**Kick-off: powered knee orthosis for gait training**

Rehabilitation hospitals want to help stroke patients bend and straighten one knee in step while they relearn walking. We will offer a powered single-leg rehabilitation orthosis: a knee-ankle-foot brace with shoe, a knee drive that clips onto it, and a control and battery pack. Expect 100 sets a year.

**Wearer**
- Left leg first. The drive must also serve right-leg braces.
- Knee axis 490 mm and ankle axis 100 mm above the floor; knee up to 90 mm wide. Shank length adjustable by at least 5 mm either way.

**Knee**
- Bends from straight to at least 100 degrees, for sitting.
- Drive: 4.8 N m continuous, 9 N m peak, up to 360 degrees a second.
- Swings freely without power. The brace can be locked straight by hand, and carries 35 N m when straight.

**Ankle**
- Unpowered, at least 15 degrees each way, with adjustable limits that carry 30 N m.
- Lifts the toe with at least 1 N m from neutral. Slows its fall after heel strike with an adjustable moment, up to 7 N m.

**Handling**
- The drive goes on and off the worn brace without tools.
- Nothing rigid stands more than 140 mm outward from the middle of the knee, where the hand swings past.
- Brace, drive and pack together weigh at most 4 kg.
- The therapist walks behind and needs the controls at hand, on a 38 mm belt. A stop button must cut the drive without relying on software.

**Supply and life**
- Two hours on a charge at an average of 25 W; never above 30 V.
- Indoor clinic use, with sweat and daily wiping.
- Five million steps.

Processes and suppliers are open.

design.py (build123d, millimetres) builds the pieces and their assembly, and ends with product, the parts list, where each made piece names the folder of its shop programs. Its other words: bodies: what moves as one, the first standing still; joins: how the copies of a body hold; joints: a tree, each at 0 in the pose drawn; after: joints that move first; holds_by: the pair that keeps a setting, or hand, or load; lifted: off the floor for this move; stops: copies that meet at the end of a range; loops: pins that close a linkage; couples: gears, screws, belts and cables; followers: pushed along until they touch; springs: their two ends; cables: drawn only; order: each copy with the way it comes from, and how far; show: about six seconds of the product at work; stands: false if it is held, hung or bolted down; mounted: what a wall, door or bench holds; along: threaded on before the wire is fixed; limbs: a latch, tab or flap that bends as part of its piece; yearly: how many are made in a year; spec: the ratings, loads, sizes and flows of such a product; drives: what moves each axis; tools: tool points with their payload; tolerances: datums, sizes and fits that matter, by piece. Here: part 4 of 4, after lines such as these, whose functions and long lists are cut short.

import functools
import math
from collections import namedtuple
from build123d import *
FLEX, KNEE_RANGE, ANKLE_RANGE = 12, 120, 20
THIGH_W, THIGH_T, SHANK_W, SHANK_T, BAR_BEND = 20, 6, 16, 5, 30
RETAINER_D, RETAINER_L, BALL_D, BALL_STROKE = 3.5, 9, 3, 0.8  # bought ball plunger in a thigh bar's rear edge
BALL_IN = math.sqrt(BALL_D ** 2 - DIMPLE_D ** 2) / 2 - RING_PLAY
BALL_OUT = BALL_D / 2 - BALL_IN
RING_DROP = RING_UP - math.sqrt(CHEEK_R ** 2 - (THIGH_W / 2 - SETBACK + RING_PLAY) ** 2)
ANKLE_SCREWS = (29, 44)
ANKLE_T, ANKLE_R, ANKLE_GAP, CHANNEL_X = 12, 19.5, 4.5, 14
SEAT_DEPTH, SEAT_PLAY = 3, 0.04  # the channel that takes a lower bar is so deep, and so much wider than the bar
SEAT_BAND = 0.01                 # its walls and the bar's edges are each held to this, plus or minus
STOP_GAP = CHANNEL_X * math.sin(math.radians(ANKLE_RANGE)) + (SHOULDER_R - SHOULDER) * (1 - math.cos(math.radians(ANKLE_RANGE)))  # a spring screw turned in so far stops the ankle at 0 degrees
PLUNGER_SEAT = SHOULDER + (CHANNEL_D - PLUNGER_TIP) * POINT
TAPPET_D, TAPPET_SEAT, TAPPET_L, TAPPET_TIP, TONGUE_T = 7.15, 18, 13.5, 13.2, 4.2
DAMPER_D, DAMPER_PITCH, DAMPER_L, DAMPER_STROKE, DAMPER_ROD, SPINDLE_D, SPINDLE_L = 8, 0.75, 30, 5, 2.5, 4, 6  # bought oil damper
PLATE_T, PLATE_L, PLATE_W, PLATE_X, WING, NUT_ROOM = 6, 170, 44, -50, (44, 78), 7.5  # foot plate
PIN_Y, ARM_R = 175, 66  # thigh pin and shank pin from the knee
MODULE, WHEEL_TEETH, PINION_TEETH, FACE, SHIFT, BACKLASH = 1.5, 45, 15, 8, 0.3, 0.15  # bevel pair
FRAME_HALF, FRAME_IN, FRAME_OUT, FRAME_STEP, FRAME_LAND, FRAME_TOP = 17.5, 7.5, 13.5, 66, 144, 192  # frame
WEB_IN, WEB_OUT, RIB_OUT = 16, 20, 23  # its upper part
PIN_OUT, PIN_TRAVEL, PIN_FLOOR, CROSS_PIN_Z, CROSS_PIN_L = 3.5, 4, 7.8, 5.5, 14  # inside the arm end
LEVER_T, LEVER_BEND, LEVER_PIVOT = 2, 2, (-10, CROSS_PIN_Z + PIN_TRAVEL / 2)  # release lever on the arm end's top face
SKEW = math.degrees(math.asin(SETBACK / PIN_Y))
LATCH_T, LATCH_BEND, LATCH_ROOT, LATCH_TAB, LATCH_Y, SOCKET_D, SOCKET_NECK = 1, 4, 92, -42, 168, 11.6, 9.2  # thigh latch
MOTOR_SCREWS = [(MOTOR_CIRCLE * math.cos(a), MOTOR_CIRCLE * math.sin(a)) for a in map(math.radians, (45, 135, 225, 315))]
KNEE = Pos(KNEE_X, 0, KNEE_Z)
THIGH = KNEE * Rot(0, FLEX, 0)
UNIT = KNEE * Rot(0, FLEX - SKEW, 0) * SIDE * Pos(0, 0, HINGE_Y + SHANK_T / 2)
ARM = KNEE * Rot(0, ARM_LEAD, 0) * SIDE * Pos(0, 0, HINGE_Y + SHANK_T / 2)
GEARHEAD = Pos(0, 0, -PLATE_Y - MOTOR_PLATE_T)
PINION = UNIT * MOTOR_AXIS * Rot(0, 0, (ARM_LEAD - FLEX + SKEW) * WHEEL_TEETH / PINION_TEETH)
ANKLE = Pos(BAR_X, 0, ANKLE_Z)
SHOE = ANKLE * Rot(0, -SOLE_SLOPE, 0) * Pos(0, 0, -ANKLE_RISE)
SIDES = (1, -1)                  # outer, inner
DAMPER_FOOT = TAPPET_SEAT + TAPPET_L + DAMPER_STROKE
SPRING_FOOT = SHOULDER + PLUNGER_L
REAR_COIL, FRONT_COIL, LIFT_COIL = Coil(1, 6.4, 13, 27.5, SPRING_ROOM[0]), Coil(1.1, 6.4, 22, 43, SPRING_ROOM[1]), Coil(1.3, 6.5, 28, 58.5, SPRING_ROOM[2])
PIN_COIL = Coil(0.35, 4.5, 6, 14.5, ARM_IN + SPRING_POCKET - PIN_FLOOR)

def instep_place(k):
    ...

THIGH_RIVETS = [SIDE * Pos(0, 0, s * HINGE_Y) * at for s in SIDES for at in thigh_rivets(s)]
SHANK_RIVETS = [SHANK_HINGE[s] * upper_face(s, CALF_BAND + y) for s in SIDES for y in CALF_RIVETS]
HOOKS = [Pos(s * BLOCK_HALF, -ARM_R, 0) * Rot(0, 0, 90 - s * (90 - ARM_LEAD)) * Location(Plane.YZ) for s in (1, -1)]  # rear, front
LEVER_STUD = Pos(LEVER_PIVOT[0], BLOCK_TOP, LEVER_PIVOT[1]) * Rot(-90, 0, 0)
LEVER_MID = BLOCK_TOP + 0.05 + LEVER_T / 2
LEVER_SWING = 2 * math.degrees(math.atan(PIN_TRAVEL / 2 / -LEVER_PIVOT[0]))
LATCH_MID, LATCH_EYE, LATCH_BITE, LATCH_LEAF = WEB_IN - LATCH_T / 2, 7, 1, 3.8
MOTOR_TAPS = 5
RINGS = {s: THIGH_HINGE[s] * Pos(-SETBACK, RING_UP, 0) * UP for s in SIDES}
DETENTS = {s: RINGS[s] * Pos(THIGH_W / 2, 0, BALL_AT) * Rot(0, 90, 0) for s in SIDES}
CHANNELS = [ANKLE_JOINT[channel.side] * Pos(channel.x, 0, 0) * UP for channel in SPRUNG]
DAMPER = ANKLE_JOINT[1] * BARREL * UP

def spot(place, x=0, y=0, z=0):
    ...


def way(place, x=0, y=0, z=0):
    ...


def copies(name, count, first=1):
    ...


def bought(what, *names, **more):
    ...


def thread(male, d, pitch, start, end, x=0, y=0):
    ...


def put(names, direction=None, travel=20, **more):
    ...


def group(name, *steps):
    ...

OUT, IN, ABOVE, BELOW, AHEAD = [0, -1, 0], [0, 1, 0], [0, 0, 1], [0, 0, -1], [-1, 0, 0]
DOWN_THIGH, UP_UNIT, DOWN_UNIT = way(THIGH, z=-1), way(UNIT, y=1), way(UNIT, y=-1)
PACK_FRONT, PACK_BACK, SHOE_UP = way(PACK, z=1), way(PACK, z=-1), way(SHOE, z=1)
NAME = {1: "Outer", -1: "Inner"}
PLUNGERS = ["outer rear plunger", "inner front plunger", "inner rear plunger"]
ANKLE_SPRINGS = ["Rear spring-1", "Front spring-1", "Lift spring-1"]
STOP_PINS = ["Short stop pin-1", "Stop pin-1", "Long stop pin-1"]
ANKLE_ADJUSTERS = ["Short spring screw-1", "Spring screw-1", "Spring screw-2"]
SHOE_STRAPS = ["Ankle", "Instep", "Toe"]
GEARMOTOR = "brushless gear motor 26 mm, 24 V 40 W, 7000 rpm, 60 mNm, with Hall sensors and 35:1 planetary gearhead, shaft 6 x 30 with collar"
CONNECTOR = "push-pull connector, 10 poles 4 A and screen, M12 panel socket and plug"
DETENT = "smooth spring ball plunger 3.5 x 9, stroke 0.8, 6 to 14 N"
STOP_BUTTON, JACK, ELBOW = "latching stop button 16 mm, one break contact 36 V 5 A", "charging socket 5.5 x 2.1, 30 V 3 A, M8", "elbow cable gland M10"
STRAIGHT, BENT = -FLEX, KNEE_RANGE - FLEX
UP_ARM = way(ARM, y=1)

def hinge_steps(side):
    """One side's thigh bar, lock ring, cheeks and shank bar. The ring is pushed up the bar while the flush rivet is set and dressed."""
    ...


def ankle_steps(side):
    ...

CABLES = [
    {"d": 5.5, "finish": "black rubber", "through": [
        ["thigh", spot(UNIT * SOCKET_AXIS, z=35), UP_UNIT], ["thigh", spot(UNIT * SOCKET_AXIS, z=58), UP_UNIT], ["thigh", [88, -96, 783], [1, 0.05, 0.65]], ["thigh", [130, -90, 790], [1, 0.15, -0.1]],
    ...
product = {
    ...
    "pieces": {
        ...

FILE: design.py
        **bought("BEARING 6800", "Bearing outer ring", "Bearing inner ring"), **bought("BEARING 686", "Pinion bearing outer ring", "Pinion bearing inner ring"), **bought("MAGNET 6x2.5", "Magnet"),
        **bought("shim washer DIN 988 6 x 12 x 0.2", "Pinion shim", material="steel", finish="steel", grams=0.1),
        **bought("shim washer DIN 988 10 x 13 x 0.2", "Shim", material="steel", finish="steel", grams=0.1),
        **bought(DETENT, "Ball plunger", material="stainless steel", finish="stainless steel", grams=0.4),
        **bought(DETENT, "Plunger ball", material="stainless steel", finish="stainless steel", grams=0.11),
        **bought("knurled thumb screw M4 x 10, 14 mm head", "Knob", material="steel", finish="black plastic", grams=3, threads=[thread(True, 4, 0.7, 0, -10)]),
        **bought("rectangular wire loop 30 mm", "Strap loop", material="stainless steel", finish="stainless steel", grams=3),
        **bought("rectangular wire loop 40 mm, with roller", "Keeper loop", material="stainless steel", finish="stainless steel", grams=7),
        **bought(GEARMOTOR, "Gearmotor", material="steel", finish="blackened steel", grams=290, threads=[thread(False, 3, 0.5, 0, -MOTOR_TAPS, x, y) for x, y in MOTOR_SCREWS]),
        **bought(GEARMOTOR, "Gearmotor shaft", material="steel", finish="steel", grams=7),
        **bought(CONNECTOR, "Cable socket", material="brass", finish="chrome", grams=9, threads=[thread(True, 12, 1, 0, -13)]),
        **bought(CONNECTOR, "Socket nut", material="brass", finish="chrome", grams=1, threads=[thread(False, 12, 1, 0, -3.5)]),
        **bought(CONNECTOR, "Cable plug", material="brass", finish="chrome", grams=18), **bought(CONNECTOR, "Plug boot", material="TPU", finish="black rubber", grams=1),
        **bought("lithium-ion battery 6S1P 21.6 V 2.5 Ah, with protection board and thermistor", "Battery", material="plastic", finish="blue plastic", grams=310),
        **bought(STOP_BUTTON, "Stop button", material="plastic", finish="#c0281e plastic", grams=15, threads=[thread(True, 16, 1, 0, -9)]),
        **bought(STOP_BUTTON, "Stop button nut", material="plastic", finish="black plastic", grams=1, threads=[thread(False, 16, 1, 0, -3)]),
        **bought("snap-in rocker switch 19 x 13, 30 V 6 A", "Power switch", material="plastic", finish="black plastic", grams=5),
        **bought(JACK, "Charge jack", material="brass", finish="black plastic", grams=3, threads=[thread(True, 8, 0.75, 0, -8)]),
        **bought(JACK, "Jack nut", material="brass", finish="chrome", grams=0.5, threads=[thread(False, 8, 0.75, 0, -2)]),
        **bought(ELBOW, "Cable gland", material="PA6", finish="black plastic", grams=7, threads=[thread(True, 10, 1, 0, -7)]),
        **bought(ELBOW, "Gland nut", material="PA6", finish="black plastic", grams=0.5, threads=[thread(False, 10, 1, 0, -3)]),
        **bought("self-adhesive membrane keypad, 4 keys, 70 x 20", "Key strip", material="PET", finish="grey plastic", grams=2),
    },
    "bodies": {
        "thigh": ["Outer thigh upright-1"],
        "shank": ["Outer shank upright-1", "Inner shank upright-1", *copies("Knee bush", 2), "Outer lower upright-1", "Inner lower upright-1", *copies("Knob", 4), *copies("Shank screw", 2), "Calf band-1", *copies("Calf band rivet", 4),
                  "Calf cuff-1", "Calf liner-1", "Calf strap-1", "Calf tab-1", "Strap loop-3", "Outer ankle body-1", "Inner ankle body-1", *copies("Ankle screw", 4), *copies("Ankle sleeve", 2),
                  *copies("Ankle cap", 2), *ANKLE_SPRINGS, *ANKLE_ADJUSTERS, "Stop screw-1", "Ankle damper-1", "Ankle dial-1", "Dial screw-1", "Damper screw-1",
                  "Drive arm-1", "Bevel wheel-1", "Pivot shaft-1", "Magnet-1", *copies("Bearing inner ring", 2), *copies("Shim", 2), *copies("Wheel screw", 4), "Wheel dowel-1", "Arm end-1",
                  *copies("Arm screw", 2), *copies("Hook", 2), *copies("Hook pad", 2), *copies("Hook screw", 4), "Pin spring-1", "Lever stud-1"],
        "foot": ["Stirrup-1", *copies("Ankle bush", 2), "Foot plate-1", *copies("Foot plate screw", 4), *copies("Foot plate nut", 4), "Midsole-1", "Outsole-1", "Insole-1",
                 "Outer quarter-1", "Inner quarter-1", "Collar-1", "Ankle strap-1", "Instep strap-1", "Toe strap-1", *[f"{name} {pile} tape-1" for name in SHOE_STRAPS for pile in ("loop", "hook")]],
        "pinion": ["Bevel pinion-1", "Gearmotor shaft-1", "Key-1", "Pinion screw-1", "Pinion shim-1", "Pinion bearing inner ring-1"],
        "shank pin": ["Shank pin-1", "Cross pin-1"],
        "release lever": ["Release lever-1"],
        "tappet": ["Ankle tappet-1"],
        "damper rod": ["Damper rod-1"],
        "outer ring": ["Lock ring-1"],
        "inner ring": ["Lock ring-2"],
        "outer ball": ["Plunger ball-1"],
        "inner ball": ["Plunger ball-2"],
        **{name: [f"Ankle plunger-{k + 1}", STOP_PINS[k]] for k, name in enumerate(PLUNGERS)},
    },
    # Screws into metal get medium threadlocker; knobs, spring screws and the stop screw have a nylon locking patch. The bracket's two are class 12.9, at 1.9 N m.
    "joins": [
        ["Thigh socket-1", "Outer thigh upright-1", "press"], ["Knee bush-1", "Outer shank upright-1", "press"], ["Knee bush-2", "Inner shank upright-1", "press"],
        ["Ankle sleeve-1", "Outer ankle body-1", "press"], ["Ankle sleeve-2", "Inner ankle body-1", "press"], *[[bush_, "Stirrup-1", "press"] for bush_ in copies("Ankle bush", 2)],
        ["Thigh cuff-1", "Lower thigh band-1", "glue"], ["Thigh cuff-1", "Upper thigh band-1", "glue"], ["Thigh liner-1", "Thigh cuff-1", "glue"],
        ["Calf cuff-1", "Calf band-1", "glue"], ["Calf liner-1", "Calf cuff-1", "glue"],
        *[[f"{name}-1", "Thigh cuff-1", "sew"] for name in ("Upper thigh strap", "Lower thigh strap", "Upper thigh tab", "Lower thigh tab", "Keeper tab")],
        ["Calf strap-1", "Calf cuff-1", "sew"], ["Calf tab-1", "Calf cuff-1", "sew"],
        ["Strap loop-1", "Upper thigh tab-1", "linked"], ["Strap loop-2", "Lower thigh tab-1", "linked"], ["Strap loop-3", "Calf tab-1", "linked"], ["Keeper loop-1", "Keeper tab-1", "linked"],
        ["Outsole-1", "Midsole-1", "glue"], ["Foot plate-1", "Midsole-1", "glue"], ["Insole-1", "Midsole-1", "glue"],
        *[[half, other, how] for half in ("Outer quarter-1", "Inner quarter-1") for other, how in (("Midsole-1", "glue"), ("Foot plate-1", "glue"), ("Insole-1", "glue"), ("Collar-1", "sew"))],
        ["Outer quarter-1", "Inner quarter-1", "sew"],
        *[join for name in SHOE_STRAPS for join in ([f"{name} strap-1", "Inner quarter-1", "sew"], [f"{name} hook tape-1", f"{name} strap-1", "sew"], [f"{name} loop tape-1", "Outer quarter-1", "sew"])],
        ["Bearing outer ring-1", "Frame-1", "press"], ["Bearing outer ring-2", "Bearing bracket-1", "press"], *[[ring, "Pivot shaft-1", "press"] for ring in copies("Bearing inner ring", 2)],
        ["Pivot shaft-1", "Bevel wheel-1", "press"], ["Magnet-1", "Pivot shaft-1", "glue"], ["Wheel dowel-1", "Drive arm-1", "press"], ["Plate dowel-1", "Frame-1", "press"],
        ["Pinion bearing outer ring-1", "Bearing bracket-1", "press"], ["Pinion bearing inner ring-1", "Gearmotor shaft-1", "glue"],  # retaining compound: nothing is pressed on the gearhead
        *[[dowel, "Motor plate-1", "press"] for dowel in copies("Bracket dowel", 2)], ["Cross pin-1", "Shank pin-1", "press"],
        ["Ball plunger-1", "Outer thigh upright-1", "press"], ["Ball plunger-2", "Inner thigh upright-1", "press"], *[[pin, f"Ankle plunger-{k + 1}", "rests"] for k, pin in enumerate(STOP_PINS)],
        ["Hook pad-1", "Hook-1", "stake"], ["Hook pad-2", "Hook-2", "stake"],
        ["Thigh pin-1", "Pin plate-1", "press"], ["Knee cap-1", "Outer cover-1", "glue"],
        *[[insert_, "Outer cover-1", "press"] for insert_ in copies("Cover insert", 4)], *[[insert_, "Pack case-1", "press"] for insert_ in copies("Case insert", 8)],

        *[[insert_, "Pack lid-1", "press"] for insert_ in copies("Lid insert", 4)], ["Power switch-1", "Pack case-1", "snap"], ["Key strip-1", "Pack lid-1", "glue"],
        ["Battery pad-1", "Battery strap-1", "glue"],
    ],
    "joints": [
        {"name": "knee", "type": "hinge", "on": "thigh", "moves": "shank", "at": spot(KNEE), "axis": OUT, "range": [STRAIGHT, BENT], "lifted": True},
        {"name": "pinion", "type": "hinge", "on": "thigh", "moves": "pinion", "at": spot(PINION * GEARHEAD), "axis": DOWN_UNIT},
        {"name": "ankle", "type": "hinge", "on": "shank", "moves": "foot", "at": spot(ANKLE), "axis": IN, "range": [-ANKLE_RANGE, ANKLE_RANGE], "lifted": True, "holds_by": "load"},
        {"name": "shank pin", "type": "slide", "on": "shank", "moves": "shank pin", "at": spot(ARM, y=-ARM_R, z=CROSS_PIN_Z), "axis": OUT, "range": [0, PIN_TRAVEL]},
        {"name": "release", "type": "hinge", "on": "shank", "moves": "release lever", "at": spot(ARM * LEVER_STUD, z=LEVER_T / 2), "axis": way(ARM, y=-1), "range": [0, round(LEVER_SWING, 2)]},
        {"name": "tappet", "type": "slide", "on": "shank", "moves": "tappet", "at": spot(DAMPER, z=TAPPET_SEAT), "axis": way(DAMPER, z=1), "range": [0, DAMPER_STROKE]},
        {"name": "damper", "type": "slide", "on": "shank", "moves": "damper rod", "at": spot(DAMPER, z=DAMPER_FOOT), "axis": way(DAMPER, z=1), "range": [0, DAMPER_STROKE]},
        *[{"name": f"{NAME[s].lower()} lock", "type": "slide", "on": "thigh", "moves": f"{NAME[s].lower()} ring", "at": spot(RINGS[s]), "axis": DOWN_THIGH, "range": [0, round(RING_DROP, 2)],
           "after": {"knee": STRAIGHT}, "holds_by": [f"Plunger ball-{k + 1}", f"Lock ring-{k + 1}"]} for k, s in enumerate(SIDES)],
        *[{"name": f"{NAME[s].lower()} detent", "type": "slide", "on": "thigh", "moves": f"{NAME[s].lower()} ball", "at": spot(DETENTS[s], z=-BALL_IN), "axis": way(DETENTS[s], z=-1),
           "range": [round(BALL_OUT - BALL_STROKE, 2), round(BALL_OUT, 2)]} for s in SIDES],
        *[{"name": name, "type": "slide", "on": "shank", "moves": name, "at": spot(at, z=PLUNGER_SEAT), "axis": ABOVE, "range": [0, round(STOP_GAP, 2)]} for name, at in zip(PLUNGERS, CHANNELS)],
    ],
    "stops": [
        {"joint": "knee", "at": STRAIGHT, "between": ["Outer shank upright-1", "Outer thigh upright-1"]},
        {"joint": "ankle", "at": ANKLE_RANGE, "between": ["Stirrup-1", "Stop screw-1"]}, {"joint": "ankle", "at": -ANKLE_RANGE, "between": ["Stirrup-1", "Outer ankle body-1"]},
        {"joint": "shank pin", "at": 0, "between": ["Cross pin-1", "Arm end-1"]}, {"joint": "shank pin", "at": PIN_TRAVEL, "between": ["Shank pin-1", "Drive arm-1"]},
        *[stop for k, s in enumerate(SIDES) for stop in ({"joint": f"{NAME[s].lower()} lock", "at": 0, "between": [f"Lock ring-{k + 1}", f"Cheek rivet-{2 * k + 1}"]},
                                                         {"joint": f"{NAME[s].lower()} lock", "at": round(RING_DROP, 2), "between": [f"Lock ring-{k + 1}", f"Knee cheek-{k + 1}"]})],
    ],
    "loops": [{"between": ["release lever", "shank pin"], "type": "slot", "at": spot(ARM, y=LEVER_MID, z=CROSS_PIN_Z), "axis": UP_ARM, "along": way(ARM, x=-LEVER_PIVOT[0], z=-PIN_TRAVEL / 2)}],
    "couples": [{"follows": "pinion", "drive": "knee", "ratio": -WHEEL_TEETH / PINION_TEETH, "between": ["Bevel pinion-1", "Bevel wheel-1"]}],
    "followers": [{"joint": name, "between": [f"Ankle plunger-{k + 1}", "Stirrup-1"], "toward": -1} for k, name in enumerate(PLUNGERS)]
                 + [{"joint": "tappet", "between": ["Ankle tappet-1", "Stirrup-1"], "toward": -1}, {"joint": "damper", "between": ["Damper rod-1", "Ankle tappet-1"], "toward": -1}]
                 + [{"joint": f"{NAME[s].lower()} detent", "between": [f"Plunger ball-{k + 1}", f"Lock ring-{k + 1}"], "toward": -1} for k, s in enumerate(SIDES)],
    "springs": [{"copy": "Pin spring-1", "from": ["shank pin", spot(ARM, y=-ARM_R, z=PIN_FLOOR)], "to": ["shank", spot(ARM, y=-ARM_R, z=PIN_FLOOR + PIN_COIL.fitted)]},
                *[{"copy": spring, "from": [name, spot(at, z=SPRING_FOOT)], "to": ["shank", spot(at, z=SPRING_FOOT + size.fitted)]}
                  for spring, name, at, size in zip(ANKLE_SPRINGS, PLUNGERS, CHANNELS, (REAR_COIL, FRONT_COIL, LIFT_COIL))]],
    "limbs": [{"name": "thigh latch", "of": "Thigh latch-1", "box": [[-50, LATCH_ROOT + 2, 0], [12, FRAME_TOP + 1, WEB_IN + 1]], "at": spot(UNIT, y=LATCH_ROOT + 2, z=LATCH_MID), "axis": IN, "range": [0, 1.15]}],
    # 60 mNm x 35 x 3 at 77% gives 4.8 N m; 3.4 A at 33 mNm/A gives 9; 6300 rpm, unloaded on 21.6 V, gives 360 degrees a second.
    "drives": [{"joint": "knee", "by": ["Gearmotor-1", "Gearmotor shaft-1"], "rated": 4.8, "peak": 9, "speed": 360, "brake": False}],
    "tools": [{"on": "Foot plate-1", "at": spot(SHOE, x=PLATE_X), "payload_kg": 0}],  # the leg carries the body; the unit only adds knee torque
    "cables": CABLES,
    "tolerances": {f"{NAME[s]} {piece}": {"features": [{"at": [edge * width / 2, sum(ANKLE_SCREWS) / 2, s * z], "place": SEAT_BAND} for edge in (-1, 1)]}
                   for s in SIDES for piece, width, z in (("lower upright", SHANK_W, 0), ("ankle body", SHANK_W + SEAT_PLAY, (ANKLE_T + SEAT_DEPTH) / 2))},
    "order": [
        *hinge_steps(1), *hinge_steps(-1), ankle_steps(1), ankle_steps(-1),
        group("upper", put("Inner quarter-1"), put("Outer quarter-1", OUT), put("Collar-1", SHOE_UP, 30), put([f"{name} loop tape-1" for name in SHOE_STRAPS], OUT, 30)),
        *[group(f"{name} strap", put(f"{name} strap-1"), put(f"{name} hook tape-1", way(SHOE * instep_place(k), y=0.3, z=-1), 80)) for k, name in enumerate(SHOE_STRAPS)],
        group("shoe", put("Stirrup-1"), put("Ankle bush-1", OUT), put("Ankle bush-2", IN), put("Foot plate-1", SHOE_UP), put(copies("Foot plate screw", 4), SHOE_UP),
              put(copies("Foot plate nut", 4), way(SHOE, z=-1)),
              put("@Outer ankle", ABOVE, 60), put("Ankle sleeve-1", IN, 12), put("Ankle cap-1", OUT), put("@Inner ankle", ABOVE, 60), put("Ankle sleeve-2", OUT, 12), put("Ankle cap-2", IN),
              put("@upper", way(SHOE, x=-1), 260), put("Midsole-1", way(SHOE, z=-1), 30), put("Outsole-1", BELOW), put("Insole-1", way(SHOE, x=-1), 290),
              *[put(f"@{name} strap", way(SHOE * instep_place(k), z=1), 100) for k, name in enumerate(SHOE_STRAPS)]),
        group("bracket", put("Bearing bracket-1"), put(["Bearing outer ring-2", "Bearing inner ring-2"], IN), put(["Pinion bearing outer ring-1", "Pinion bearing inner ring-1"], UP_UNIT, 30)),
        group("motor plate", put("Motor plate-1"), put(copies("Bracket dowel", 2), UP_UNIT)),
        group("motor", put("Gearmotor-1"), put("Gearmotor shaft-1", DOWN_UNIT, 50), put("@motor plate", DOWN_UNIT, 40), put(copies("Motor screw", 4), DOWN_UNIT, 35), put("Pinion shim-1", DOWN_UNIT, 35),
              put("Key-1", way(PINION, x=1)), put("Bevel pinion-1", DOWN_UNIT, 35), put("Pinion screw-1", way(PINION, x=1)), put("@bracket", DOWN_UNIT, 35), put(copies("Bracket screw", 2), UP_UNIT)),
        group("rotor", put("Pivot shaft-1"), put("Bevel wheel-1", OUT, 25), put("Magnet-1", OUT), put("Drive arm-1", IN), put("Wheel dowel-1", OUT), put(copies("Wheel screw", 4), OUT),
              put("Shim-1", IN), put("Shim-2", OUT)),
        group("cover", put("Outer cover-1"), put(copies("Cover insert", 4), IN), put("Knee cap-1", OUT), put("Cable socket-1", UP_UNIT), put("Socket nut-1", path=[spot(Rot(0, FLEX - SKEW, 0), z=-12), [0, 40, 0]])),
        group("thigh pin", put("Pin plate-1"), put("Thigh pin-1", OUT)),
        *[group(name, put(f"Hook-{k}"), put(f"Hook pad-{k}", way(ARM * HOOKS[k - 1], z=-1), 10)) for k, name in ((1, "rear hook"), (2, "front hook"))],
        group("arm end", put("Arm end-1"), put("@front hook", way(ARM * HOOKS[1], z=1)), put(copies("Hook screw", 2, 3), way(ARM * HOOKS[1], z=1)),
              put("Shank pin-1", OUT, 25), put("Cross pin-1", UP_ARM), put("Release lever-1", UP_ARM, 25), put("Lever stud-1", UP_ARM), put("Pin spring-1", OUT)),
        group("unit", put("Frame-1"), put(["Bearing outer ring-1", "Bearing inner ring-1"], OUT), put("Plate dowel-1", OUT),
              put("@rotor", OUT, 30), put("@motor", OUT, 40), put(copies("Motor plate screw", 2), IN),
              put("Centre boss-1", IN), put(copies("Boss screw", 3), IN), put("Angle board-1", OUT), put(copies("Angle board screw", 2), OUT),  # after the inner rings were backed for pressing
              put("@thigh pin", OUT, 30), put(copies("Pin plate screw", 2), OUT),
              put("Thigh latch-1", IN), put(copies("Latch stud", 2), IN), put(copies("Latch screw", 2), IN),
              put("Attitude board-1", OUT, 30), put(copies("Attitude board screw", 2), OUT), put("Inner cover-1", IN, 30), put(copies("Lower cover screw", 2) + copies("Upper cover screw", 2), IN),
              put("Rim-1", OUT, 40), put("@cover", OUT, 50), put(copies("Cover screw", 4), IN), put("@arm end", IN, 20), put(copies("Arm screw", 2), OUT)),
        group("lid", put("Pack lid-1"), put(copies("Lid insert", 4), PACK_BACK), put("Key strip-1", PACK_FRONT), put("Cable gland-1", OUT), put("Gland nut-1", IN, 10)),
        group("battery strap", put("Battery strap-1"), put("Battery pad-1", PACK_BACK)),
        group("pack", put("Pack case-1"), put(copies("Case insert", 6), PACK_FRONT), put(copies("Case insert", 2, 7), PACK_BACK), put("Belt clip-1", PACK_BACK), put(copies("Clip screw", 2), PACK_BACK),
              put("Stop button-1", ABOVE, 30), put("Stop button nut-1", path=[[0, 0, -21], [-30, 0, 0]]), put("Power switch-1", ABOVE), put("Charge jack-1", IN), put("Jack nut-1", path=[[0, -9, 0], [-30, 0, 0]]),
              put("Battery-1", PACK_FRONT, 35), put("@battery strap", PACK_FRONT), put(copies("Battery strap screw", 2), PACK_FRONT), put("Main board-1", PACK_FRONT), put(copies("Main board screw", 4), PACK_FRONT),
              put("@lid", PACK_FRONT, 30), put(copies("Pack screw", 4), PACK_BACK, 35)),
        put("Lower thigh band-1"), put("@Outer side", OUT, 30), put("@Inner side", IN, 30), put("Upper thigh band-1", way(THIGH, x=1), 40), put("Calf band-1", [1, 0, 0], 30),
        *[put(f"Thigh band rivet-{k + 1}", way(THIGH * at, z=1)) for k, at in enumerate(THIGH_RIVETS)], *[put(f"Calf band rivet-{k + 1}", way(at, z=1)) for k, at in enumerate(SHANK_RIVETS)],
        # The cuffs and liners are wrapped into the bands and glued
        *[put(f"{name}-1", in_place="wound") for name in ("Thigh cuff", "Thigh liner", "Calf cuff", "Calf liner")],
        *[step for loop_, tab in (("Strap loop-1", "Upper thigh tab-1"), ("Strap loop-2", "Lower thigh tab-1"), ("Strap loop-3", "Calf tab-1"), ("Keeper loop-1", "Keeper tab-1"))
          for step in (put(loop_, AHEAD, 30), put(tab, in_place="threaded"))],
        put("@shoe", AHEAD, 60), put("Shank screw-1", OUT), put("Shank screw-2", IN), put(copies("Knob", 2), OUT), put(copies("Knob", 2, 3), IN),
        put("@unit", OUT, 30), put("@rear hook", way(ARM * HOOKS[0], z=1)), put(copies("Hook screw", 2), way(ARM * HOOKS[0], z=1)),
        *[put(f"{name}-1", in_place="threaded") for name in ("Upper thigh strap", "Lower thigh strap", "Calf strap")],
        put("@pack", [1, 0, 0], 40), put("Cable plug-1", UP_UNIT), put("Plug boot-1", UP_UNIT),
    ],
    "show": [{"move": {"knee": 20, "ankle": 20}, "seconds": 0.5}, {"move": {"knee": 53, "ankle": 10}, "seconds": 0.6}, {"move": {"knee": 20, "ankle": 20}, "seconds": 0.5},
             {"move": {"knee": STRAIGHT, "ankle": STRAIGHT}, "seconds": 0.7}, {"move": {"knee": 20, "ankle": 20}, "seconds": 0.7}, {"move": {"knee": 85, "ankle": -15}, "seconds": 1.2},
             {"move": {"knee": 20, "ankle": 20}, "seconds": 1.2}, {"move": {"knee": 0, "ankle": 0}, "seconds": 0.6}],
    "stands": False,
    "mounted": ["Belt clip-1", "Thigh liner-1"],  # the brace is worn on the leg and the pack hangs on a belt; nothing is bolted down
    "spec": {"grams": 3300,  # brace, motor unit and pack; an estimate
             "volts": 21.6, "watts": 25, "run_hours": 2, "loads": [{"joint": "knee", "newton_metres": 9}, {"joint": "ankle", "newton_metres": 30}]},  # the drive's peak; the wearer against the ankle's stops
}
